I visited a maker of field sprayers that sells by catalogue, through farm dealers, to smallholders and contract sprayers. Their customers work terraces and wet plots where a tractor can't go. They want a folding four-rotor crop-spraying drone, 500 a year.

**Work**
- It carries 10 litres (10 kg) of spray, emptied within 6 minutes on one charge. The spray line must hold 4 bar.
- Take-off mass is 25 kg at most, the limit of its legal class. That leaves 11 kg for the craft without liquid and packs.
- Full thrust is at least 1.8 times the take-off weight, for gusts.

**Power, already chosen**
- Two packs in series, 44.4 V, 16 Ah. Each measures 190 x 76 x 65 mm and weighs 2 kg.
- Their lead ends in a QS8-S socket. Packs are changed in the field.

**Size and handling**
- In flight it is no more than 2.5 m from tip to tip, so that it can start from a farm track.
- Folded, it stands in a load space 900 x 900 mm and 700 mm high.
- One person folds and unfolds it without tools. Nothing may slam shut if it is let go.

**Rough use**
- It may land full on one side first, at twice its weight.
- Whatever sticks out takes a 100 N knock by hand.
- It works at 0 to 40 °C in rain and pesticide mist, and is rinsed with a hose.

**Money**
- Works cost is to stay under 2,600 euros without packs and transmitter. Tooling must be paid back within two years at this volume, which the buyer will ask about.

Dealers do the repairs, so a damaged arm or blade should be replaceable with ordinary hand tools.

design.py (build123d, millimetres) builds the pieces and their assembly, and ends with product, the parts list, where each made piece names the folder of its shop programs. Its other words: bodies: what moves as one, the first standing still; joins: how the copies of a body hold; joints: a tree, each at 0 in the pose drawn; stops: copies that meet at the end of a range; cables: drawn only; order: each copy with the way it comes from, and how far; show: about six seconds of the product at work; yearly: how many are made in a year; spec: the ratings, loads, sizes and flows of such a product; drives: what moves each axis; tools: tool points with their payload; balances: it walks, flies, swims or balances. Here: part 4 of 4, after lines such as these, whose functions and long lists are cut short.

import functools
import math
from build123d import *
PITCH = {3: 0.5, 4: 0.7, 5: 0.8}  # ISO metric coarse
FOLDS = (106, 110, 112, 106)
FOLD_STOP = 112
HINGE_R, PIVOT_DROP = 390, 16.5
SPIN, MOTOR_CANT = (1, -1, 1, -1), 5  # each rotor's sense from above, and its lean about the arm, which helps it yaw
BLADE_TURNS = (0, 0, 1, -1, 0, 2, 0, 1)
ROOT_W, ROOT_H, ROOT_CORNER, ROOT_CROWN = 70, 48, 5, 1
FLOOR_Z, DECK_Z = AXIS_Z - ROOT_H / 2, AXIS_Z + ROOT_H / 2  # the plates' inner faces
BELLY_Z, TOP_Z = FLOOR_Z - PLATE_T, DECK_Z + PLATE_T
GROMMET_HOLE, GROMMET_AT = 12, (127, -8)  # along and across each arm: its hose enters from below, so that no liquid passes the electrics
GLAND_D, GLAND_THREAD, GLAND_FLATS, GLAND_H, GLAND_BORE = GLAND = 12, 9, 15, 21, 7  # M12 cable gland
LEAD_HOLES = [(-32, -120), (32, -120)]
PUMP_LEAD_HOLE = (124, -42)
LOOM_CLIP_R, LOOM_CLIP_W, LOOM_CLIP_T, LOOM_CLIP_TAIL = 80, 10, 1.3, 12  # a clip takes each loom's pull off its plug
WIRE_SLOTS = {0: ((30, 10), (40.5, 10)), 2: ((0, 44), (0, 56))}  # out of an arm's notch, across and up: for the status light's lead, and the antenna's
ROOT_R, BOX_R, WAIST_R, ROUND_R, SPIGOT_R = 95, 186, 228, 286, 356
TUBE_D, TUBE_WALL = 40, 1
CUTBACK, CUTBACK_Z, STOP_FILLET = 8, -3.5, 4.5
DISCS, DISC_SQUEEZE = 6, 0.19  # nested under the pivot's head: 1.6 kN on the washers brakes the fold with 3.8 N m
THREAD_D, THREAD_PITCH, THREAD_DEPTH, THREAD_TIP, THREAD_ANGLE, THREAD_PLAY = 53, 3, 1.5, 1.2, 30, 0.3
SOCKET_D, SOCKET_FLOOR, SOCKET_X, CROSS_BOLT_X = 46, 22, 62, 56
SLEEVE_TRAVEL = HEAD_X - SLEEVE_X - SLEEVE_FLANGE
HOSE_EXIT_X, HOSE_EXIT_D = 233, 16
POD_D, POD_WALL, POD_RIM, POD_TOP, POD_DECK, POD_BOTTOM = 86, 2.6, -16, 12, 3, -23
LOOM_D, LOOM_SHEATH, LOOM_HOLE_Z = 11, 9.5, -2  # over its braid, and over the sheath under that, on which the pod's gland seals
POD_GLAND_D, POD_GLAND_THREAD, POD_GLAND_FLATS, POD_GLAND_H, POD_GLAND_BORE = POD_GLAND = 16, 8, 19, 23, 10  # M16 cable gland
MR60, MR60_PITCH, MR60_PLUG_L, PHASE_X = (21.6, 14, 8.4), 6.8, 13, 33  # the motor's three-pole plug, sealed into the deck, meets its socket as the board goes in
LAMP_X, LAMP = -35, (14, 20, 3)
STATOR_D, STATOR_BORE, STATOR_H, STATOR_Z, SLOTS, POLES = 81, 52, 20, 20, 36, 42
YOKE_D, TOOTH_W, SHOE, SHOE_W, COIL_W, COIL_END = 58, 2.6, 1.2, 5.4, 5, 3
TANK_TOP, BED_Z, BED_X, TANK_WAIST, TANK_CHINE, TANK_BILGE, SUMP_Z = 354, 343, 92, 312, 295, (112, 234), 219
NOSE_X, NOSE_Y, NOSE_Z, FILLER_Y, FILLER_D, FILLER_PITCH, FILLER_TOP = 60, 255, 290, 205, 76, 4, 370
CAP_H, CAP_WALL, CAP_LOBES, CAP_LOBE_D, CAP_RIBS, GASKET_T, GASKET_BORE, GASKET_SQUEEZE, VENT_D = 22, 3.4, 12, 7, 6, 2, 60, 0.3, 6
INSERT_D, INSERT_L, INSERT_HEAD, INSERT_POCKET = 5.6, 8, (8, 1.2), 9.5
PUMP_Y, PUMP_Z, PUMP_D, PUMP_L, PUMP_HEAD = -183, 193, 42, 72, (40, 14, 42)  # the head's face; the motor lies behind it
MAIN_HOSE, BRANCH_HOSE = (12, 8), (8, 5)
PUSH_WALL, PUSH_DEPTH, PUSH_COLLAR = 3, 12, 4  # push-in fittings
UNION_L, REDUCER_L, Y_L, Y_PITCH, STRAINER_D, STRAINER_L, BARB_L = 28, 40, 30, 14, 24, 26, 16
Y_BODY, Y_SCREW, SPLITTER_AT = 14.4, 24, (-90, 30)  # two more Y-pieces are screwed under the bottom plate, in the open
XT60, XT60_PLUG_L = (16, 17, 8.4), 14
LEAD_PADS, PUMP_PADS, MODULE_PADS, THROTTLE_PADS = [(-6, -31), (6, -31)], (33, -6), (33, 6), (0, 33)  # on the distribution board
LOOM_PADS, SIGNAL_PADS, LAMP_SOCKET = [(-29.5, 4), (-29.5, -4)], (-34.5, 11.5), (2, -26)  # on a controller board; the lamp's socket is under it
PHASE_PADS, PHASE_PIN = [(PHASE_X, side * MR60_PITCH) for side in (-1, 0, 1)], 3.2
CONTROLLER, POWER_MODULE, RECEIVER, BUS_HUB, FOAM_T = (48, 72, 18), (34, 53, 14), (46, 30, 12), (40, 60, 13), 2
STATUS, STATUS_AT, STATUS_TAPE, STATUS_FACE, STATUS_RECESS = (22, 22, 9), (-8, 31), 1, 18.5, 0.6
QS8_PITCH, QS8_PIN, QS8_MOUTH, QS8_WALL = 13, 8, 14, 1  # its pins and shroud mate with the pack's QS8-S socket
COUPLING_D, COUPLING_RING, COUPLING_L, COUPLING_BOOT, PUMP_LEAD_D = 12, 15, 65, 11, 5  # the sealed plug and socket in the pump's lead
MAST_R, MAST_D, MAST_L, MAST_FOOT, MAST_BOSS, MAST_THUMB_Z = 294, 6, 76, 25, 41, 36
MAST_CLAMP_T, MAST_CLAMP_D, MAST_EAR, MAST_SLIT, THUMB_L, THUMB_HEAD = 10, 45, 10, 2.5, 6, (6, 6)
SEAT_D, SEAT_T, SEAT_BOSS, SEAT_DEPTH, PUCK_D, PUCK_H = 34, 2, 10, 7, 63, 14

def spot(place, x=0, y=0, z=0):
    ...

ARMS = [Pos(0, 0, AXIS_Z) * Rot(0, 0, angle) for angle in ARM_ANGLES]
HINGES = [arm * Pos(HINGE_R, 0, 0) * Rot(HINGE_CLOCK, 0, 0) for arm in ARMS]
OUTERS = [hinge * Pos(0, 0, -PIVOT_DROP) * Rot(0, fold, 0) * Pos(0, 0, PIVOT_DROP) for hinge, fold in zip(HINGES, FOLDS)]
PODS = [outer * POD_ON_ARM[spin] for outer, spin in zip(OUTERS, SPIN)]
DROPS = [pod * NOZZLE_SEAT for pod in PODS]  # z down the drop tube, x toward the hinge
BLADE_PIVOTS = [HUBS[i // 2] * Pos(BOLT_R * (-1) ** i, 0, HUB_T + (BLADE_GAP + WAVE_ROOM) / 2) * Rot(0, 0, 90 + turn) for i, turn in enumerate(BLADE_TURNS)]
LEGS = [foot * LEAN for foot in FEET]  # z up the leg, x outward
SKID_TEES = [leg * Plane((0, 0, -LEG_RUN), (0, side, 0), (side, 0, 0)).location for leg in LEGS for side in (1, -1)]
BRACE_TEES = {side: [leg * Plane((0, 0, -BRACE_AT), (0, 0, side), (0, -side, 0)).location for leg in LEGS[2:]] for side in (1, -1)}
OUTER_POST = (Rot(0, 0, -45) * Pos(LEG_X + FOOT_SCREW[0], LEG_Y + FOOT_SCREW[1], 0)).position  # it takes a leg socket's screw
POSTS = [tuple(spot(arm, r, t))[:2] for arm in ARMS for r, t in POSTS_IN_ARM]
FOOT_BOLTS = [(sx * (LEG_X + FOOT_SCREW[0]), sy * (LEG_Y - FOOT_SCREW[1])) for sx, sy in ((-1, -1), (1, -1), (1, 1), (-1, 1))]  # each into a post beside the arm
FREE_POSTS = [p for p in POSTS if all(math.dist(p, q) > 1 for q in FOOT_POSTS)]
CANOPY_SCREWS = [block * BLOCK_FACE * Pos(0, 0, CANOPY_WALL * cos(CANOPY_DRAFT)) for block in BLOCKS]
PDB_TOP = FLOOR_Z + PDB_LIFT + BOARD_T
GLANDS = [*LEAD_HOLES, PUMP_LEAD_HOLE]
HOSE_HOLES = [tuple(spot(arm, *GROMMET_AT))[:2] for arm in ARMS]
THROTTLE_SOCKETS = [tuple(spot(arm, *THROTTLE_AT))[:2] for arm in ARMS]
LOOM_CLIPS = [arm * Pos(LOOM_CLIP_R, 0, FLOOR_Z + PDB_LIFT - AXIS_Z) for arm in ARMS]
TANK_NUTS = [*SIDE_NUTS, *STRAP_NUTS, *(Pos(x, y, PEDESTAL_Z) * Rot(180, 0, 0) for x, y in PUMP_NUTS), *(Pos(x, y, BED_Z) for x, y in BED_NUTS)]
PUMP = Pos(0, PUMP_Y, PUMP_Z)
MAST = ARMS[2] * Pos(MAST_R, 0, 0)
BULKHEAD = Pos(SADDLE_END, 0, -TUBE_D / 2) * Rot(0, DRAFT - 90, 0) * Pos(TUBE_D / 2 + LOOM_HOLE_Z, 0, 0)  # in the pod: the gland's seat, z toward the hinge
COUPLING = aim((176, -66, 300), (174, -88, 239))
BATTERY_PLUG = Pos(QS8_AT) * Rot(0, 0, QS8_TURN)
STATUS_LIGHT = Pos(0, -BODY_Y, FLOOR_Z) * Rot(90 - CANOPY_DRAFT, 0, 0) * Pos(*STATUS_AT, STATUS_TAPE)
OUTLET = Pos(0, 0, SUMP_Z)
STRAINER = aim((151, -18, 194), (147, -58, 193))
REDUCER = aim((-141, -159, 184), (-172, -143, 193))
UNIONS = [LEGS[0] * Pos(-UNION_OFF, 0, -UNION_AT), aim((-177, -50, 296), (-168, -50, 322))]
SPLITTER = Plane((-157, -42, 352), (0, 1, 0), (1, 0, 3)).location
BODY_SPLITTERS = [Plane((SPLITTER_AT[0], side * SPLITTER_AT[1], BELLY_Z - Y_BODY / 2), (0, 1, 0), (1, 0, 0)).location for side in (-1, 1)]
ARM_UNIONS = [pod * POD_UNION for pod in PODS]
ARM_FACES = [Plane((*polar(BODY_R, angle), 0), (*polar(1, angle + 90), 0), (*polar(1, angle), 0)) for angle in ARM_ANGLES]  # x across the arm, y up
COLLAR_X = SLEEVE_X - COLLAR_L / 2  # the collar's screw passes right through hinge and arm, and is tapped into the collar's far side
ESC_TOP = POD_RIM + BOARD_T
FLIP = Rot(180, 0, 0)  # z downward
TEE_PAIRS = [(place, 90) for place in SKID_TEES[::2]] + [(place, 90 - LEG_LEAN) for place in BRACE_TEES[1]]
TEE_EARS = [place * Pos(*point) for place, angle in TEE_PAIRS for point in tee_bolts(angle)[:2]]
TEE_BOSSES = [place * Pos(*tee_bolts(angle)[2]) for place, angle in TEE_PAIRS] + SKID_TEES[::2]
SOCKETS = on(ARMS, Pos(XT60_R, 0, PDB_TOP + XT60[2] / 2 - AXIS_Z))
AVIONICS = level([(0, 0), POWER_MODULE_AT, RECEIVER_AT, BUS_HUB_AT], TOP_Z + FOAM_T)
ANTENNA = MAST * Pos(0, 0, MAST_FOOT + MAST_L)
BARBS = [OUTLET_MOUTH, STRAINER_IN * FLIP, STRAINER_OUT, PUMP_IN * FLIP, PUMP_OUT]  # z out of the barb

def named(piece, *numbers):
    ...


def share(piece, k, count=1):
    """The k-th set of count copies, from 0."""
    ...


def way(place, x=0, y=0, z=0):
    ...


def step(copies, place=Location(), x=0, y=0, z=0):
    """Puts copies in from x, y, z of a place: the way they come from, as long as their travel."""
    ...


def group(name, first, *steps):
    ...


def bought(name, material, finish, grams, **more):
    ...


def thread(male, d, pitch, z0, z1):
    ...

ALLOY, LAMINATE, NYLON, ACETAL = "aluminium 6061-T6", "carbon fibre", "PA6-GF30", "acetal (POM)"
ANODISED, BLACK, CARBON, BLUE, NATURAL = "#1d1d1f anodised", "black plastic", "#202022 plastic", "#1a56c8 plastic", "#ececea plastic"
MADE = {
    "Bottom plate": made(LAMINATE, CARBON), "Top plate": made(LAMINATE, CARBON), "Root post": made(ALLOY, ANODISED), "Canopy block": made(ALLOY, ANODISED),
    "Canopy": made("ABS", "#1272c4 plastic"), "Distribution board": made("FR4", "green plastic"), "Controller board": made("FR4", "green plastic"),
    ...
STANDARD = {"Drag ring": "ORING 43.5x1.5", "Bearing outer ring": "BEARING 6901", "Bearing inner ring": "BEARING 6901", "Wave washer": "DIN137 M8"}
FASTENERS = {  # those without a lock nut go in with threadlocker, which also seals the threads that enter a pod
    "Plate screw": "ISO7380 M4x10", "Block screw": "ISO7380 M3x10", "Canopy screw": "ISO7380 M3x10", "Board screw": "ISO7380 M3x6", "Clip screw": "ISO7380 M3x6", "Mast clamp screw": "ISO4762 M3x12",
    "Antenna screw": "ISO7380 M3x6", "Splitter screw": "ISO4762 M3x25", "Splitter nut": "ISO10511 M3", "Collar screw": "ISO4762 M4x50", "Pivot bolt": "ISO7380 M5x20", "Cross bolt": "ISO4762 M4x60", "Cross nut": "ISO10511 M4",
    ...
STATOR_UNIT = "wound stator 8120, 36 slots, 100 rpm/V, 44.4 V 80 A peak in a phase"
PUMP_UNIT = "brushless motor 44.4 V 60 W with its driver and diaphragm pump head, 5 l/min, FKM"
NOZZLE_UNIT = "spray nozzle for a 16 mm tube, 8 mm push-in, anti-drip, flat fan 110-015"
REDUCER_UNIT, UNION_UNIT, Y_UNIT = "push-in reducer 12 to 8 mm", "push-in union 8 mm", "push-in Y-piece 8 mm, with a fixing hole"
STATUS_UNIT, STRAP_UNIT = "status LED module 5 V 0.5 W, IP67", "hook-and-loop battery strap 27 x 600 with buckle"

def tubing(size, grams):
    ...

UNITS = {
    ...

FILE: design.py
    "Thumb screw": bought("knurled thumb screw M3 x 6, head 6 x 6", "steel", "blackened steel", 1.6, threads=[thread(True, 3, PITCH[3], 0, -THUMB_L)]),
    "Thermal pad": bought("self-adhesive acrylic thermal gap pad 24 x 37 x 1.7, 5 W/mK", "rubber", "grey rubber", 4),
    "Navigation lamp": bought("LED lamp module 12 V 1 W", "aluminium", "white plastic", 1.5),
    "Stator": bought(STATOR_UNIT, "electrical steel M270-35A", "steel", 260), "Windings": bought(STATOR_UNIT, "copper", "copper", 150),
    "Magnets": bought("magnet set N45SH, 42 poles, in its cage, for an 8120 rotor", "neodymium", "nickel", 67),
    "Circlip": bought("shaft circlip DIN 471 12 x 1, groove 11.5 x 1.1", "spring steel", "blackened steel", 0.5, flexible=True),
    "Blade washer": bought("steel-backed ptfe thrust washer 8.4 x 20 x 1", "stainless steel 304", "stainless steel", 1.7),
    "Nozzle body": bought(NOZZLE_UNIT, NYLON, BLACK, 14), "Nozzle collar": bought(NOZZLE_UNIT, ACETAL, BLUE, 0.4), "Nozzle tip": bought(NOZZLE_UNIT, ACETAL, "#2c8a3c plastic", 1),
    "Tank insert": bought("headed heat-set insert M4 x 8, brass, knurled 6.3 for a 5.6 hole, head 8 x 1.2", "brass", "brass", 1.2, threads=[thread(False, 4, PITCH[4], 0, -INSERT_L)]),
    "Filler cap": bought("stock tank screw cap 76 x 4, with a hole for a breather", "PP", BLACK, 33, threads=[thread(False, FILLER_D, FILLER_PITCH, CAP_WALL - CAP_H, -GASKET_T)]),
    "Vent": bought("push-in tank breather valve for a 6 mm hole", "silicone", "black rubber", 1),
    "Battery strap": bought(STRAP_UNIT, "webbing", "black fabric", 14, flexible=True), "Strap buckle": bought(STRAP_UNIT, ACETAL, BLACK, 3),
    "Tank outlet": bought("spin-weld tank elbow, 8 mm barb", "HDPE", "white plastic", 5),
    "Pump motor": bought(PUMP_UNIT, "aluminium", BLACK, 225), "Pump rotor": bought(PUMP_UNIT, "steel", "steel", 85), "Pump head": bought(PUMP_UNIT, "PA6-GF30", BLACK, 80),
    "Strainer": bought("in-line strainer, 80 mesh, 8 mm barbs", "PP", "white plastic", 9),
    "Reducer": bought(REDUCER_UNIT, "PBT-GF30", BLACK, 12), "Reducer collar": bought(REDUCER_UNIT, ACETAL, BLUE, 0.4), "Reducer inlet collar": bought(REDUCER_UNIT, ACETAL, BLUE, 0.6),
    "Union": bought(UNION_UNIT, "PBT-GF30", BLACK, 6), "Union collar": bought(UNION_UNIT, ACETAL, BLUE, 0.4),
    "Y-piece": bought(Y_UNIT, "PBT-GF30", BLACK, 10), "Y-piece collar": bought(Y_UNIT, ACETAL, BLUE, 0.4),
    "Sump hose": tubing(MAIN_HOSE, 14), "Suction hose": tubing(MAIN_HOSE, 15), "Delivery hose": tubing(MAIN_HOSE, 10),
    "Lower riser": tubing(BRANCH_HOSE, 4), "Middle riser": tubing(BRANCH_HOSE, 3), "Upper riser": tubing(BRANCH_HOSE, 2), "Nozzle hose": tubing(BRANCH_HOSE, 7),
    "Hose clip": bought("ear hose clip 12 mm, stainless", "stainless steel 304", "stainless steel", 2.5),
    "Cable tie": bought("cable tie 3.6 x 140, nylon, 180 N", "PA6", BLACK, 0.6, flexible=True)}
PIECES = {**{name: {"folder": name.lower().replace(" ", "_"), **words} for name, words in MADE.items()},
          **{name: {"bought": size, "material": "stainless steel A2", "finish": "stainless steel"} for name, size in FASTENERS.items()},
          **{name: {"bought": size} for name, size in STANDARD.items()}, **UNITS}

SIDES = ("near left", "near right", "far right", "far left")
SLEEVE_TURNS = SLEEVE_TRAVEL / THREAD_PITCH
BLADE_SWING = 92  # from radial to the hub's block
SPREAD = [-90 * (-1) ** i - turn for i, turn in enumerate(BLADE_TURNS)]
ROTOR_RATED, ROTOR_PEAK, ROTOR_RPM, PUMP_RATED, PUMP_RPM = 2.5, 5, 4100, 0.15, 3500  # the rotor's speed is under load, at 44.4 V
PAYLOAD = 10


def fitting(kind, k):
    """The k-th push-in fitting of a kind, with its release collars."""
    return share(kind, k) + share(f"{kind} collar", k, {"Union": 2, "Y-piece": 3}[kind])


def handed(piece, k, count=1):
    return share(f"{piece} {'CCW' if SPIN[k] > 0 else 'CW'}", k // 2, count)


def sets(k, *pieces, **counts):
    """The copies on the k-th arm or leg: one of each piece, and so many of the others."""
    return [copy for piece in pieces for copy in share(piece, k)] + [copy for piece, n in counts.items() for copy in share(piece.replace("_", " "), k, n)]


bodies, joins, joints, stops, drives = {"frame": ["Bottom plate-1"], "pump rotor": ["Pump rotor-1"]}, [], [], [], []
for k, side in enumerate(SIDES):
    n, hinge, pod = k + 1, HINGES[k], PODS[k]
    arm, sleeve, rotor, level_arm = f"{side} arm", f"{side} sleeve", f"{side} rotor", {f"{side} fold": -FOLDS[k]}
    bodies[arm] = handed("Arm tube", k) + sets(k, "Folding hinge", "Hinge guard", "Cross bolt", "Cross nut", "Tube grommet", "Pod housing", "Loom gland", "Phase plug", "Phase socket", "Pod clamp", "Dowel", "Controller board", "Thermal pad", "Pod cover",
                       "Pod gasket", "Navigation lamp", "Light lens", "Stator carrier", "Bearing spacer", "Stator", "Windings", "Nozzle mount", "Flex sleeve", "Drop tube", "Nozzle body", "Nozzle tip", "Nozzle collar", "Nozzle hose",
                       Thrust_washer=2, Clamp_screw=4, Cover_washer=4, Cover_screw=4, Motor_screw=4, Bearing_outer_ring=2, Mount_screw=2) + fitting("Union", k + 2)
    bodies[sleeve] = sets(k, "Lock sleeve", "Drag ring")
    bodies[rotor] = sets(k, "Magnets", "Rotor ring", "Bell cap", "Motor shaft", "Inner spacer", "Shim", "Circlip", "Propeller hub", "Hub plate",
                         Bearing_inner_ring=2, Hub_screw=4, Blade_bolt=2, Blade_bush=2, Wave_washer=2, Blade_washer=4)
    joints += [
        # Raised by hand and locked by its sleeve. The sprung washers keep the hanging arm still, and brake one that is let go before it reaches its stop
        {"name": f"{side} fold", "type": "hinge", "on": "frame", "moves": arm, "at": spot(hinge, z=-PIVOT_DROP), "axis": way(hinge, y=1), "range": [-FOLDS[k], FOLD_STOP - FOLDS[k]],
         "holds_by": [f"Thrust washer-{2 * n}", f"Fixed hinge-{n}"]},
        {"name": f"{side} lock", "type": "screw", "on": "frame", "moves": sleeve, "at": hinge.position, "axis": way(hinge, x=1), "pitch": THREAD_PITCH, "range": [0, 360 * SLEEVE_TURNS], "after": level_arm,
         "holds_by": [f"Drag ring-{n}", f"Fixed hinge-{n}"]},
        {"name": f"{side} rotor", "type": "hinge", "on": arm, "moves": rotor, "at": pod.position, "axis": way(pod, z=1), "after": level_arm}]
    stops += [{"joint": f"{side} fold", "at": at, "between": [f"Folding hinge-{n}", f"Fixed hinge-{n}"]} for at in (-FOLDS[k], FOLD_STOP - FOLDS[k])]
    stops += [{"joint": f"{side} lock", "at": at, "between": [f"Lock sleeve-{n}", f"{piece}-{n}"]} for at, piece in ((0, "Stop collar"), (360 * SLEEVE_TURNS, "Fixed hinge"))]
    drives.append({"joint": f"{side} rotor", "by": [f"Stator-{n}", f"Magnets-{n}"], "rated": ROTOR_RATED, "peak": ROTOR_PEAK, "speed": 6 * ROTOR_RPM})
    for i, blade in enumerate(handed("Blade", k, 2)):
        name, radial = f"{side} blade {i + 1}", SPREAD[2 * k + i]
        bodies[name] = [blade]
        # Friction holds it folded; in flight its spin holds it out
        joints.append({"name": name, "type": "hinge", "on": rotor, "moves": name, "at": BLADE_PIVOTS[2 * k + i].position, "axis": way(pod, z=1), "range": [radial - BLADE_SWING, radial + BLADE_SWING],
                       "after": level_arm, "holds_by": [f"Blade washer-{4 * k + 2 * i + 2}", blade]})
    # "glue" is also self-adhesive backing, and the silicone that seals phase plug and lens. "press" is also a plug in its socket, a tip under its bayonet cap,
    # and a hose in a push-in collet or on a barb. Rotor ring and shaft take retaining compound in the cap, and the rubber sleeves adhesive on their tubes
    joins += [[f"{a}-{n}", f"{b}-{n}", how] for a, b, how in (
        ("Fixed hinge", "Inner arm", "glue"), ("Dowel", "Pod clamp", "press"),
        ("Phase plug", "Pod housing", "glue"), ("Phase plug", "Phase socket", "press"), ("Phase socket", "Controller board", "solder"),
        ("Pod gasket", "Pod cover", "glue"), ("Thermal pad", "Pod cover", "glue"), ("Navigation lamp", "Pod cover", "glue"), ("Light lens", "Pod cover", "glue"), ("Stator", "Stator carrier", "glue"), ("Magnets", "Rotor ring", "glue"), ("Rotor ring", "Bell cap", "press"),
        ("Motor shaft", "Bell cap", "press"), ("Circlip", "Motor shaft", "snap"), ("Flex sleeve", "Nozzle mount", "press"), ("Drop tube", "Flex sleeve", "press"), ("Nozzle tip", "Nozzle body", "press"), ("Nozzle body", "Drop tube", "glue"),
        ("Nozzle hose", "Nozzle body", "press"), ("Tank bracket", "Leg", "clamp"), ("Arm plug", "Arm socket", "press"))]
    joins += [[f"{piece}-{n}", *handed("Arm tube", k), how] for piece, how in (("Folding hinge", "glue"), ("Tube grommet", "snap"), ("Pod clamp", "clamp"))]
    joins += [[f"Arm socket-{n}", "Distribution board-1", "solder"], [f"Nozzle hose-{n}", f"Union-{n + 2}", "press"], [f"Skid sleeve-{n}", f"Skid-{k // 2 + 1}", "press"]]
    joins += [[copy, f"Stator carrier-{n}", "press"] for copy in share("Bearing outer ring", k, 2)] + [[copy, f"Motor shaft-{n}", "press"] for copy in share("Bearing inner ring", k, 2)]
    joins += [[copy, f"Inner arm-{n}", "glue"] for copy in share("Root post", k, 4)] + [[copy, f"Folding hinge-{n}", "glue"] for copy in share("Thrust washer", k, 2)]
joints.append({"name": "pump", "type": "hinge", "on": "frame", "moves": "pump rotor", "at": PUMP.position, "axis": [0, 1, 0]})
drives.append({"joint": "pump", "by": ["Pump motor-1", "Pump rotor-1"], "rated": PUMP_RATED, "peak": 2 * PUMP_RATED, "speed": 6 * PUMP_RPM})
AVIONIC_UNITS = ["Flight controller-1", "Power module-1", "Receiver-1", "Bus hub-1"]
HOSE_RUN = ["Tank outlet-1", "Sump hose-1", "Strainer-1", "Suction hose-1", "Pump head-1", "Delivery hose-1", "Reducer-1", "Lower riser-1", "Union-1", "Middle riser-1", "Union-2", "Upper riser-1", "Y-piece-1"]
INSERTS = share("Tank insert", 0, len(TANK_NUTS))
CLIPPED = ["Sump hose-1", "Sump hose-1", "Suction hose-1", "Suction hose-1", "Delivery hose-1"]
joins += [[a, b, "press"] for a, b in zip(HOSE_RUN, HOSE_RUN[1:])] + [[f"Hose clip-{i + 1}", hose_copy, "clamp"] for i, hose_copy in enumerate(CLIPPED)]
joins += [[copy, "Bottom plate-1", "snap"] for copy in share("Plate grommet", 0, len(HOSE_HOLES))] + [[copy, "Tank-1", "press"] for copy in INSERTS]
joins += [[copy, "Top plate-1", "glue"] for copy in share("Foam tape", 0, 4)] + [[unit, f"Foam tape-{i + 1}", "glue"] for i, unit in enumerate(AVIONIC_UNITS)]
joins += [[f"Brace tee {kind}-{n}", f"Leg-{n + 2}", "clamp"] for kind in "AB" for n in (1, 2)]
joins += [["Light tape-1", "Canopy-1", "glue"], ["Status light-1", "Light tape-1", "glue"], ["Mast clamp-1", "Inner arm-3", "clamp"], ["Antenna seat-1", "Mast-1", "glue"],
          ["Mast pin-1", "Mast clamp-1", "press"], ["Mast pin-2", "Antenna seat-1", "press"], ["Tank outlet-1", "Tank-1", "weld"], ["Filler neck-1", "Tank-1", "weld"], ["Vent-1", "Filler cap-1", "snap"], ["Cable tie-1", "Leg-1", "tie"], ["Cable tie-1", "Union-1", "tie"]]


def inner_arm_steps(k):
    hinge = HINGES[k]
    mast = [group("mast clamp", ["Mast clamp-1"], step(["Mast pin-1"], MAST, y=10)), step(["@mast clamp"], hinge, x=80), step(["Mast clamp screw-1"], MAST, y=-20)] if k == 2 else []
    return [group(f"sleeve {k + 1}", share("Lock sleeve", k), step(share("Drag ring", k), hinge, x=-10)),
            group(f"hinge {k + 1}", share("Fixed hinge", k), step([f"@sleeve {k + 1}"], hinge, x=-80), step(share("Stop collar", k), hinge, x=-30)),
            group(f"inner arm {k + 1}", share("Inner arm", k), step(share("Root post", k, 4), z=60), *mast, step([f"@hinge {k + 1}"], hinge, x=70), step(share("Collar screw", k), hinge, z=-60))]


def outer_arm_steps(k):
    """The loom is the controller's pigtail: it is fed through the slack gland, soldered to the board outside the pod, and drawn back as the board goes in. The lamp is plugged in under the board.
    Loom and hose are drawn through the arm before the pivot bolt goes in; the plug on the loom's end then goes in through the hand hole.
    Blades are paired by their moment, and each bell and each propeller is balanced before it is fitted"""
    n, hinge, outer, pod, drop = k + 1, HINGES[k], OUTERS[k], PODS[k], DROPS[k]
    lower, upper = ([f"Bearing outer ring-{i}", f"Bearing inner ring-{i}"] for i in (2 * n - 1, 2 * n))
    washers, thrust = share("Blade washer", k, 4), share("Thrust washer", k, 2)
    return [
        group(f"stator {n}", share("Stator carrier", k), step(upper, pod, z=-35), step(share("Bearing spacer", k), pod, z=-30), step(share("Inner spacer", k), pod, z=-30), step(lower, pod, z=-15),
              step(sets(k, "Stator", "Windings"), pod, z=35)),
        group(f"rotor {n}", share("Bell cap", k), step(share("Motor shaft", k), pod, z=50), step(share("Rotor ring", k), pod, z=-45), step(share("Magnets", k), pod, z=-40)),
        group(f"controller {n}", share("Controller board", k), step(share("Phase socket", k), pod, z=10)),
        group(f"cover {n}", share("Pod cover", k), step(share("Thermal pad", k), pod, z=15), step(share("Pod gasket", k), pod, z=15), step(share("Navigation lamp", k), pod, z=-15)),
        group(f"pod {n}", share("Pod housing", k), step(share("Loom gland", k), pod * BULKHEAD, z=15), step(share("Phase plug", k), pod, z=25), step([f"@stator {n}"], pod, z=20), step(share("Motor screw", k, 4), pod, z=-40),
              step([f"@rotor {n}"], pod, z=50), step(share("Shim", k), pod, z=-30), step(share("Circlip", k), pod, z=-30), step([f"@controller {n}"], pod, z=-25),
              step([f"@cover {n}"], pod, z=-20), step(share("Cover washer", k, 4), pod, z=-10), step(share("Cover screw", k, 4), pod, z=-25), step(share("Light lens", k), pod, z=-20),
              step(share("Nozzle mount", k), drop, z=20), step(share("Mount screw", k, 2), drop, z=40), step(share("Flex sleeve", k), drop, z=30), step(share("Drop tube", k), drop, z=30), step(sets(k, "Nozzle body", "Nozzle tip", "Nozzle collar"), drop, z=20)),
        group(f"clamp {n}", share("Pod clamp", k), step(share("Dowel", k), pod, z=10)),
        group(f"outer arm {n}", share("Folding hinge", k), step(thrust[:1], outer, y=-30), step(thrust[1:], outer, y=30), step(share("Hinge guard", k), outer, x=30), step(handed("Arm tube", k), outer, x=50),
              step(share("Cross bolt", k), outer, y=-70), step(share("Cross nut", k), outer, y=15),
              step(share("Tube grommet", k), outer, z=-15), step([f"@pod {n}"], pod, x=60), step([f"@clamp {n}"], pod, z=30), step(share("Clamp screw", k, 4), pod, z=30),
              step(share("Nozzle hose", k), drop, z=-20), step(fitting("Union", k + 2), ARM_UNIONS[k], z=-20)),
        group(f"pivot {n}", share("Pivot bolt", k), *(step([disc], hinge, y=25) for disc in reversed(share("Disc spring", k, DISCS)))),
        step([f"@outer arm {n}"], hinge, x=60), step([f"@pivot {n}"], hinge, y=-40),
        step(share("Arm plug", k), ARMS[k], x=10), step(share("Loom clip", k), z=45), step(share("Clip screw", k + 4), z=45),
        group(f"propeller {n}", share("Propeller hub", k), step(share("Blade bush", k, 2), pod, z=15), step(share("Wave washer", k, 2), pod, z=15), step(washers[::2], pod, z=15), step(handed("Blade", k, 2), pod, z=25),
              step(washers[1::2], pod, z=15), step(share("Hub plate", k), pod, z=15), step(share("Blade bolt", k, 2), pod, z=30)),
        step([f"@propeller {n}"], pod, z=15), step(share("Hub screw", k, 4), pod, z=35)]


def clip_steps(*barbs):
    return [step(share("Hose clip", i), BARBS[i], z=-15) for i in barbs]


def tee_steps(i, halves):
    place, through = TEE_PAIRS[i][0], range(i, len(TEE_BOSSES), len(TEE_PAIRS))
    return [step(halves[:1], place, z=25), step(halves[1:], place, z=-25), step(share("Tee nut", i, 2) + named("Tee nut", *(len(TEE_EARS) + j + 1 for j in through)), place, z=-15),
            step(share("Tee screw", i, 2) + named("Tee bolt", *(j + 1 for j in through)), place, z=45)]


EVERY, DECK_SCREWS = range(4), len(POSTS + FOOT_BOLTS)
order = [
    {"put": ["Bottom plate-1"]}, step(share("Plate grommet", 0, len(HOSE_HOLES)) + share("Cable gland", 0, len(GLANDS)), z=15), step(share("Gland nut", 0, len(GLANDS)), z=-15),
    step(sets(0, Board_spacer=4, Clip_spacer=4, Canopy_block=4), z=20), step(sets(0, Board_screw=4, Clip_screw=4, Block_screw=4), z=-20),
    group("board", ["Distribution board-1"], step(share("Arm socket", 0, 4), z=15)), step(["@board"], z=20), step(share("Board screw", 1, 4), z=15),
    *(step(share("Leg socket", k), z=-20) for k in EVERY), step(share("Socket screw", 1, 4), z=-25), step(share("Root post", 4, 4), z=20),
    step(fitting("Y-piece", 1), z=-20), step(fitting("Y-piece", 2), z=-20), step(share("Splitter screw", 0, 2), z=-30), step(share("Splitter nut", 0, 2), z=15),
    *(s for k in EVERY for s in (*inner_arm_steps(k), step([f"@inner arm {k + 1}"], z=60))),
    step(named("Plate screw", *range(DECK_SCREWS + 1, DECK_SCREWS + len(FREE_POSTS) + 1)), z=-20), step(share("Socket screw", 0, 4), z=-25),
    group("deck", ["Top plate-1"], step(share("Foam tape", 0, 4), z=10), step(AVIONIC_UNITS, z=10)),
    step(["@deck"], z=40), step(share("Plate screw", 0, DECK_SCREWS), z=20),
    *(s for k in EVERY for s in (step(share("Leg", k), LEGS[k], z=-45), step(share("Leg bolt", k), LEGS[k], x=40), step(share("Leg nut", k), LEGS[k], x=-15),
                                 step(share("Tank bracket", k), LEGS[k], z=-350), step(share("Bracket screw", k), LEGS[k], x=15), step(share("Pinch screw", k), LEGS[k], y=-15))),
    group("pump", ["Pump plate-1"], step(["Pump motor-1", "Pump rotor-1", "Pump head-1"], z=-20), step(share("Pump screw", 0, 4), z=-45)),
    *(group(f"pump bolt {k + 1}", share("Tank screw", 8 + k), step(share("Tank washer", k), z=15)) for k in EVERY),  # each washer rides on its screw
    group("cap", ["Filler cap-1"], step(["Vent-1"], z=10)),
    group("tank", ["Tank-1"], *(step([copy], nut, z=15) for copy, nut in zip(INSERTS, TANK_NUTS)),
          step(["Tank outlet-1"], z=-10), step(["Filler neck-1"], z=10), step(["Cap gasket-1"], z=10), step(["@cap"], z=25),
          step(["Battery strap-1", "Strap buckle-1"], z=25), step(share("Strap bar", 0, 2), z=10), step(share("Strap screw", 0, 4), z=15), step(["@pump"], z=-20), *(step([f"@pump bolt {k + 1}"], z=-45) for k in EVERY)),
    step(["@tank"], z=-360), *(step(share("Tank screw", k, 2), LEGS[k], x=45) for k in EVERY),
    *(group(f"skid {i + 1}", share("Skid", i), step([f"Skid sleeve-{2 * i + 1}"], y=-130), step([f"Skid sleeve-{2 * i + 2}"], y=130)) for i in (0, 1)),
    step(["Skid tee-1"], SKID_TEES[0], z=25), step(["@skid 1"], SKID_TEES[0], z=-30), *tee_steps(0, share("Skid tee", 0, 2))[1:], *tee_steps(3, share("Skid tee", 3, 2)),
    step(["Skid tee-3"], SKID_TEES[2], z=25), step(["@skid 2"], SKID_TEES[2], z=-30), *tee_steps(1, share("Skid tee", 1, 2))[1:], *tee_steps(2, share("Skid tee", 2, 2)),
    step(["Brace tee A-1"], BRACE_TEES[1][0], z=25), step(["Cross brace-1"], BRACE_TEES[1][0], z=-30), *tee_steps(4, ["Brace tee A-1", "Brace tee B-1"])[1:], *tee_steps(5, ["Brace tee A-2", "Brace tee B-2"]),
    group("sump hose", ["Sump hose-1"], *clip_steps(0, 1)), group("suction line", ["Suction hose-1"], *clip_steps(2, 3), step(["Strainer-1"], STRAINER, z=-20), step(["@sump hose"], STRAINER, z=-20)),
    step(["@suction line"], x=20), group("delivery hose", ["Delivery hose-1"], *clip_steps(4)), step(["@delivery hose"], x=-20),
    step(["Reducer-1", "Reducer collar-1", "Reducer inlet collar-1"], REDUCER, z=20), step(["Lower riser-1"], REDUCER, z=20), step(fitting("Union", 0), UNIONS[0], z=20), {"put": ["Cable tie-1"], "in_place": "tied"},
    step(["Middle riser-1"], UNIONS[0], z=20), step(fitting("Union", 1), UNIONS[1], z=20), step(["Upper riser-1"], UNIONS[1], z=20), step(fitting("Y-piece", 0), SPLITTER, z=20),
    *(s for k in EVERY for s in outer_arm_steps(k)),
    group("mast", ["Mast-1"], step(["Antenna seat-1"], z=15), step(["Mast pin-2"], MAST, y=10), step(["Antenna-1"], z=10), step(share("Antenna screw", 0, 2), z=-15)),
    step(["@mast"], z=30), step(["Thumb screw-1"], MAST, y=15),
    step(["Battery plug-1"], y=-20), step(["Pump coupling-1"], y=30), group("canopy", ["Canopy-1"], step(["Light tape-1"], STATUS_LIGHT, z=10), step(["Status light-1", "Status window-1"], STATUS_LIGHT, z=10)), step(["@canopy"], z=90),
    *(step(share(piece, i), screw, z=15) for i, screw in enumerate(CANOPY_SCREWS) for piece in ("Canopy washer", "Canopy screw"))]


def at(body, place, x=0, y=0, z=0, toward=None):
    """A point of a cable, and the way it runs there."""
    return [body, tuple(spot(place, x, y, z)), *([way(place, *toward)] if toward else [])]


def fixed(*points):
    return [["frame", point] for point in points]


def cable(d, finish, *through):
    return {"d": d, "finish": finish, "through": list(through)}


def through_gland(hole):
    return [at("frame", WORLD, *hole, FLOOR_Z + z, (0, 0, -1)) for z in (GLAND_H + 1, -GLAND_THREAD - 1)]


def arm_run(k, side, y, z):
    """Through the inner arm on one side of the collar's screw, over the hinge and its cross bolt, into the tube."""
    arm, ahead = f"{SIDES[k]} arm", (1, 0, 0)
    return [at("frame", ARMS[k], WAIST_R, side * BESIDE_SCREW, z - 3), at("frame", HINGES[k], COLLAR_X, side * BESIDE_SCREW, z - 3, ahead), at("frame", HINGES[k], -CUTBACK - 4, y, z, ahead),
            at(arm, OUTERS[k], CUTBACK + 4, y, z, ahead), at(arm, OUTERS[k], CROSS_BOLT_X, y, z + 1, ahead)]


# Rails: the 44.4 V pack, which is not fitted, feeds the distribution board through the QS8-S plug and two 8 AWG silicone leads (200 C), with no fuse that could stop all four rotors.
#   44.4 V, 72 to 90 A in hover, 220 A in bursts of full thrust: the plug bears 150 A steadily and 300 A at peak, the board 130 A steadily. The flight controller sets no limit on the current.
#   A guarded switch on the transmitter stops the rotors, and only then is the plug pulled. The power module reads the pack's voltage, and the flight controller lands before the cells are run down.
#   44.4 V, 4 x 18 A (55 A at most, held by each controller's shunt): XT60 socket, sheathed and braided loom (two 12 AWG cores and the throttle lead), controller board, MR60 plug, three phase leads to each motor.
#   12 V, 0.3 A: each controller board's step-down, for its gate drivers and its lamp; 3.3 V from there for its microcontroller.
#   44.4 V, 1.4 A: 3 A fuse, three-core cable (plus, minus, speed) with a sealed coupling, the pump's own driver.
#   44.4 V, 0.4 A: 1 A fuse, power module. 5 V, 3 A: power module, flight controller, and from there receiver, bus hub, antenna and status light.
RED, DARK, BRAID = "#c0281e rubber", "black rubber", "#2c2c2e fabric"
LEAD_D, CORE_D, PHASE_D, THIN_D, SIGNAL_D, LAMP_LEAD_D = 6, 4, 3, 2, 3.5, 1.2
HOSE_D, HOSE_BEND, BESIDE_SCREW, WORLD, PORT_Z = BRANCH_HOSE[0], 26, 8.5, Location(), TOP_Z + FOAM_T + 7
cables = []
for i, (finish, pad, hole, droop) in enumerate(zip((RED, DARK), LEAD_PADS, LEAD_HOLES, ((-18, 1), (13, 10)))):
    cables.append(cable(LEAD_D, finish, at("frame", WORLD, *pad, PDB_TOP, (0, -1, 1)), *fixed((hole[0] * 0.45, -62, PDB_TOP + 22), (hole[0] * 0.8, -99, DECK_Z - 6)), *through_gland(hole),
                        *fixed((droop[0], -160, 397), (droop[1], -185, 339)), at("frame", BATTERY_PLUG, (i - 0.5) * QS8_PITCH, toward=(0, 0, -1))))

for k, side in enumerate(SIDES):
    arm, pod, outer, gland = f"{side} arm", PODS[k], OUTERS[k], PODS[k] * BULKHEAD
    cables.append(cable(LOOM_D, BRAID, at("frame", SOCKETS[k], XT60[1] + XT60_PLUG_L, toward=(1, 0, 0)), at("frame", LOOM_CLIPS[k], z=LOOM_CLIP_T + LOOM_D / 2, toward=(1, 0, 0)),
                        at("frame", ARMS[k], GROMMET_AT[0], 5, -6), at("frame", ARMS[k], OUTER_POST.X, 2, -7), *arm_run(k, 1, 4.5, 8), at(arm, outer, HOSE_EXIT_X - 20, 7, 6), at(arm, gland, z=POD_GLAND_H, toward=(0, 0, -1))))
    cables.append(cable(LOOM_SHEATH, DARK, at(arm, gland, z=POD_GLAND_H), at(arm, gland, z=-POD_GLAND_THREAD)))
    cables += [cable(CORE_D, finish, at(arm, gland, 0, math.copysign(CORE_D / 2, y), -POD_GLAND_THREAD, (0, 0, -1)), at(arm, pod, x, y, ESC_TOP, (0, 0, -1))) for finish, (x, y) in zip((RED, DARK), LOOM_PADS)]
    cables.append(cable(THIN_D, DARK, at(arm, gland, 3.5, 0, -POD_GLAND_THREAD, (0, 0.5, -1)), at(arm, pod, SIGNAL_PADS[0] - 0.5, SIGNAL_PADS[1] - 3, LOOM_HOLE_Z), at(arm, pod, *SIGNAL_PADS, ESC_TOP, (0, 0, -1))))
    cables.append(cable(THIN_D, DARK, at("frame", WORLD, *THROTTLE_SOCKETS[k], PDB_TOP, (0, 0, 1)), at("frame", SOCKETS[k], 14, 9, XT60[2] / 2 + 9),
                        at("frame", SOCKETS[k], XT60[1] + XT60_PLUG_L, 0, XT60[2] / 2 + 1, (1, 0, -0.3))))  # the throttle lead, into the loom
    cables += [cable(PHASE_D, DARK, at(arm, pod, x, y, ESC_TOP + MR60[1] + MR60_PLUG_L), at(arm, pod, x, y, STATOR_Z - COIL_END - 0.5)) for x, y in PHASE_PADS]
    cables.append(cable(LAMP_LEAD_D, DARK, at(arm, pod, LAMP_SOCKET[0] - 3, LAMP_SOCKET[1], POD_RIM - 1.5, (-1, 0, 0)), *(at(arm, pod, x, y, POD_RIM - 3) for x, y in ((-14, -19), (-11, 2), (-16, 14), (-29, 12))),
                        at(arm, pod, LAMP_X, 4, POD_RIM - 3, (0, -1, 0)), at(arm, pod, LAMP_X, 0, POD_BOTTOM, (0, 0, -1))))  # the lamp's lead lies in a loop, so that the cover comes off 50
    # The arm's hose swings out from its Y-piece, rises through the grommet, and passes between the outer posts above the loom
    splitter, mouth, (x, y) = BODY_SPLITTERS[k >= 2], Y_PITCH / 2 * (-1, 1, -1, 1)[k], HOSE_HOLES[k]
    across, low = math.copysign(1, y), BELLY_Z - 2 - HOSE_BEND
    sweep_out = [at("frame", WORLD, SPLITTER_AT[0] + Y_L + HOSE_BEND + 4, (y + spot(splitter, mouth).Y) / 2, (low + BELLY_Z - Y_BODY / 2) / 2, (0, across, -0.35))] * (x < 0)
    cables.append(cable(HOSE_D, "clear", at("frame", splitter, mouth, 0, Y_L, (0, 0, 1)), *sweep_out, at("frame", WORLD, x - math.copysign(HOSE_BEND, x), y, low, (x, 0, 0)),
                        *(at("frame", WORLD, x, y, z, (0, 0, 1)) for z in (BELLY_Z - 2, FLOOR_Z + 2)), at("frame", ARMS[k], GROMMET_AT[0] + HOSE_BEND, -3.5, 2 + HOSE_BEND - ROOT_H / 2, (1, 0, 0)),
                        *arm_run(k, -1, -6.5, 8), at(arm, outer, HOSE_EXIT_X - 30, -5, 5), at(arm, outer, HOSE_EXIT_X, 0, -TUBE_D / 2, (0.5, 0, -1)), at(arm, pod, -93, 0, -46), at(arm, ARM_UNIONS[k], toward=(0, 0, 1))))
cables += [cable(HOSE_D, "clear", at("frame", SPLITTER, (i - 0.5) * Y_PITCH, 0, Y_L, (0, 0, 1)), at("frame", splitter, toward=(0, 0, 1))) for i, splitter in enumerate(BODY_SPLITTERS)]
LIGHT_HOLE, ANTENNA_HOLE = (Pos(0, 0, FLOOR_Z) * ARM_FACES[k].location * Pos(*end, 1) * FLIP for k, (_, end) in WIRE_SLOTS.items())  # z inward
cables += [
    cable(PUMP_LEAD_D, DARK, at("frame", WORLD, *PUMP_PADS, PDB_TOP, (1, 0, 1)), *fixed((70, -16, PDB_TOP + 20), (106, -32, DECK_Z - 8)), *through_gland(PUMP_LEAD_HOLE),
          *fixed((138, -48, 402), (170, -54, 345)), *(at("frame", COUPLING, z=z, toward=(0, 0, 1)) for z in (0, COUPLING_BOOT))),
    cable(PUMP_LEAD_D, DARK, *(at("frame", COUPLING, z=COUPLING_L - z, toward=(0, 0, 1)) for z in (COUPLING_BOOT, 0)), *fixed((162, -98, 218), (125, -102, 201), (55, -98, 198)), at("frame", PUMP, 14, PUMP_L, -6, (0, -1, 0))),
    cable(SIGNAL_D, DARK, at("frame", STATUS_LIGHT, -STATUS[0] / 2 - 6, 0, STATUS[2] / 2, (-1, 0, 0)), *fixed((-58, -166, 476), (-92, -166, 466)), at("frame", LIGHT_HOLE, z=-2, toward=(0, 0, 1)), at("frame", LIGHT_HOLE, z=6, toward=(0, 0, 1)),
          *fixed((-60, -126, 474), (-20, -92, 486), (-24, -60, 494), (-40, -52, TOP_Z + 2), (-24, -50, PORT_Z + 4)), at("frame", AVIONICS[0], -13.5, -CONTROLLER[1] / 2 + 4, 9, (0, 1, 0))),
    cable(SIGNAL_D, DARK, at("frame", ANTENNA, 6, -22, SEAT_T + 1, (0, -1, -1)), at("frame", ANTENNA, 4, -26, -24), at("frame", MAST, -3, -6, MAST_BOSS + 5), at("frame", MAST, -30, 0, 25), at("frame", ARMS[2], BOX_R + 15, 0, 29),
          at("frame", ANTENNA_HOLE, z=-2, toward=(0, 0, 1)), at("frame", ANTENNA_HOLE, z=8, toward=(0, 0, 1)), *fixed((40, 62, PORT_Z)), at("frame", AVIONICS[0], 13.5, CONTROLLER[1] / 2 - 4, 9, (0, -1, 0))),
    cable(SIGNAL_D, RED, at("frame", WORLD, *MODULE_PADS, PDB_TOP, (0, 0, 1)), *fixed((56, 42, DECK_Z), (80, 48, PORT_Z)), at("frame", AVIONICS[1], -4.5, POWER_MODULE[1] / 2 - 4, 7, (0, -1, 0))),
    cable(SIGNAL_D, DARK, at("frame", AVIONICS[1], -4.5, 4 - POWER_MODULE[1] / 2, 7, (0, -1, 0)), *fixed((55, -56, PORT_Z)), at("frame", AVIONICS[0], 13.5, 4 - CONTROLLER[1] / 2, 9, (0, 1, 0))),
    cable(SIGNAL_D, DARK, at("frame", AVIONICS[2], -4.5, 4 - RECEIVER[1] / 2, 6, (0, -1, 0)), at("frame", AVIONICS[0], -4.5, CONTROLLER[1] / 2 - 4, 9, (0, -1, 0))),
    cable(SIGNAL_D, DARK, at("frame", AVIONICS[3], 9, 4 - BUS_HUB[1] / 2, 6.5, (0, -1, 0)), *fixed((-50, -62, PORT_Z + 5)), at("frame", AVIONICS[0], -4.5, 4 - CONTROLLER[1] / 2, 9, (0, 1, 0))),
    cable(SIGNAL_D, DARK, at("frame", AVIONICS[0], -13.5, CONTROLLER[1] / 2 - 4, 9, (0, 1, 0)), *fixed((-28, 54, PORT_Z), (-42, 52, DECK_Z), (-16, 44, PDB_TOP + 16)), at("frame", WORLD, *THROTTLE_PADS, PDB_TOP, (0, 0, -1)))]

product = {
    "name": "Folding crop-spraying quadcopter", "yearly": 500, "pieces": PIECES, "bodies": bodies, "joins": joins, "joints": joints, "stops": stops, "drives": drives, "order": order, "cables": cables,
    "balances": True, "tools": [{"on": "Tank-1", "at": [0, 0, TANK_CHINE], "payload_kg": PAYLOAD}],
    "show": [{"move": {f"{side} fold": -fold for side, fold in zip(SIDES, FOLDS)}, "seconds": 1.5},
             {"move": {f"{side} lock": 360 * SLEEVE_TURNS for side in SIDES}, "seconds": 1},
             {"move": {f"{SIDES[i // 2]} blade {i % 2 + 1}": radial for i, radial in enumerate(SPREAD)}, "seconds": 1},
             {"light": True, "seconds": 0.3},
             {"move": {**{f"{side} rotor": 1800 * spin for side, spin in zip(SIDES, SPIN)}, "pump": 1440}, "seconds": 2.5, "steady": True}],
    "spec": {"grams": 11000,
             "volts": 44.4, "flows": [{"of": "water", "bar": 4, "in": spot(OUTLET, z=-2), "out": spot(SPLITTER, z=PUSH_DEPTH - 2), "bore": 4}]}}
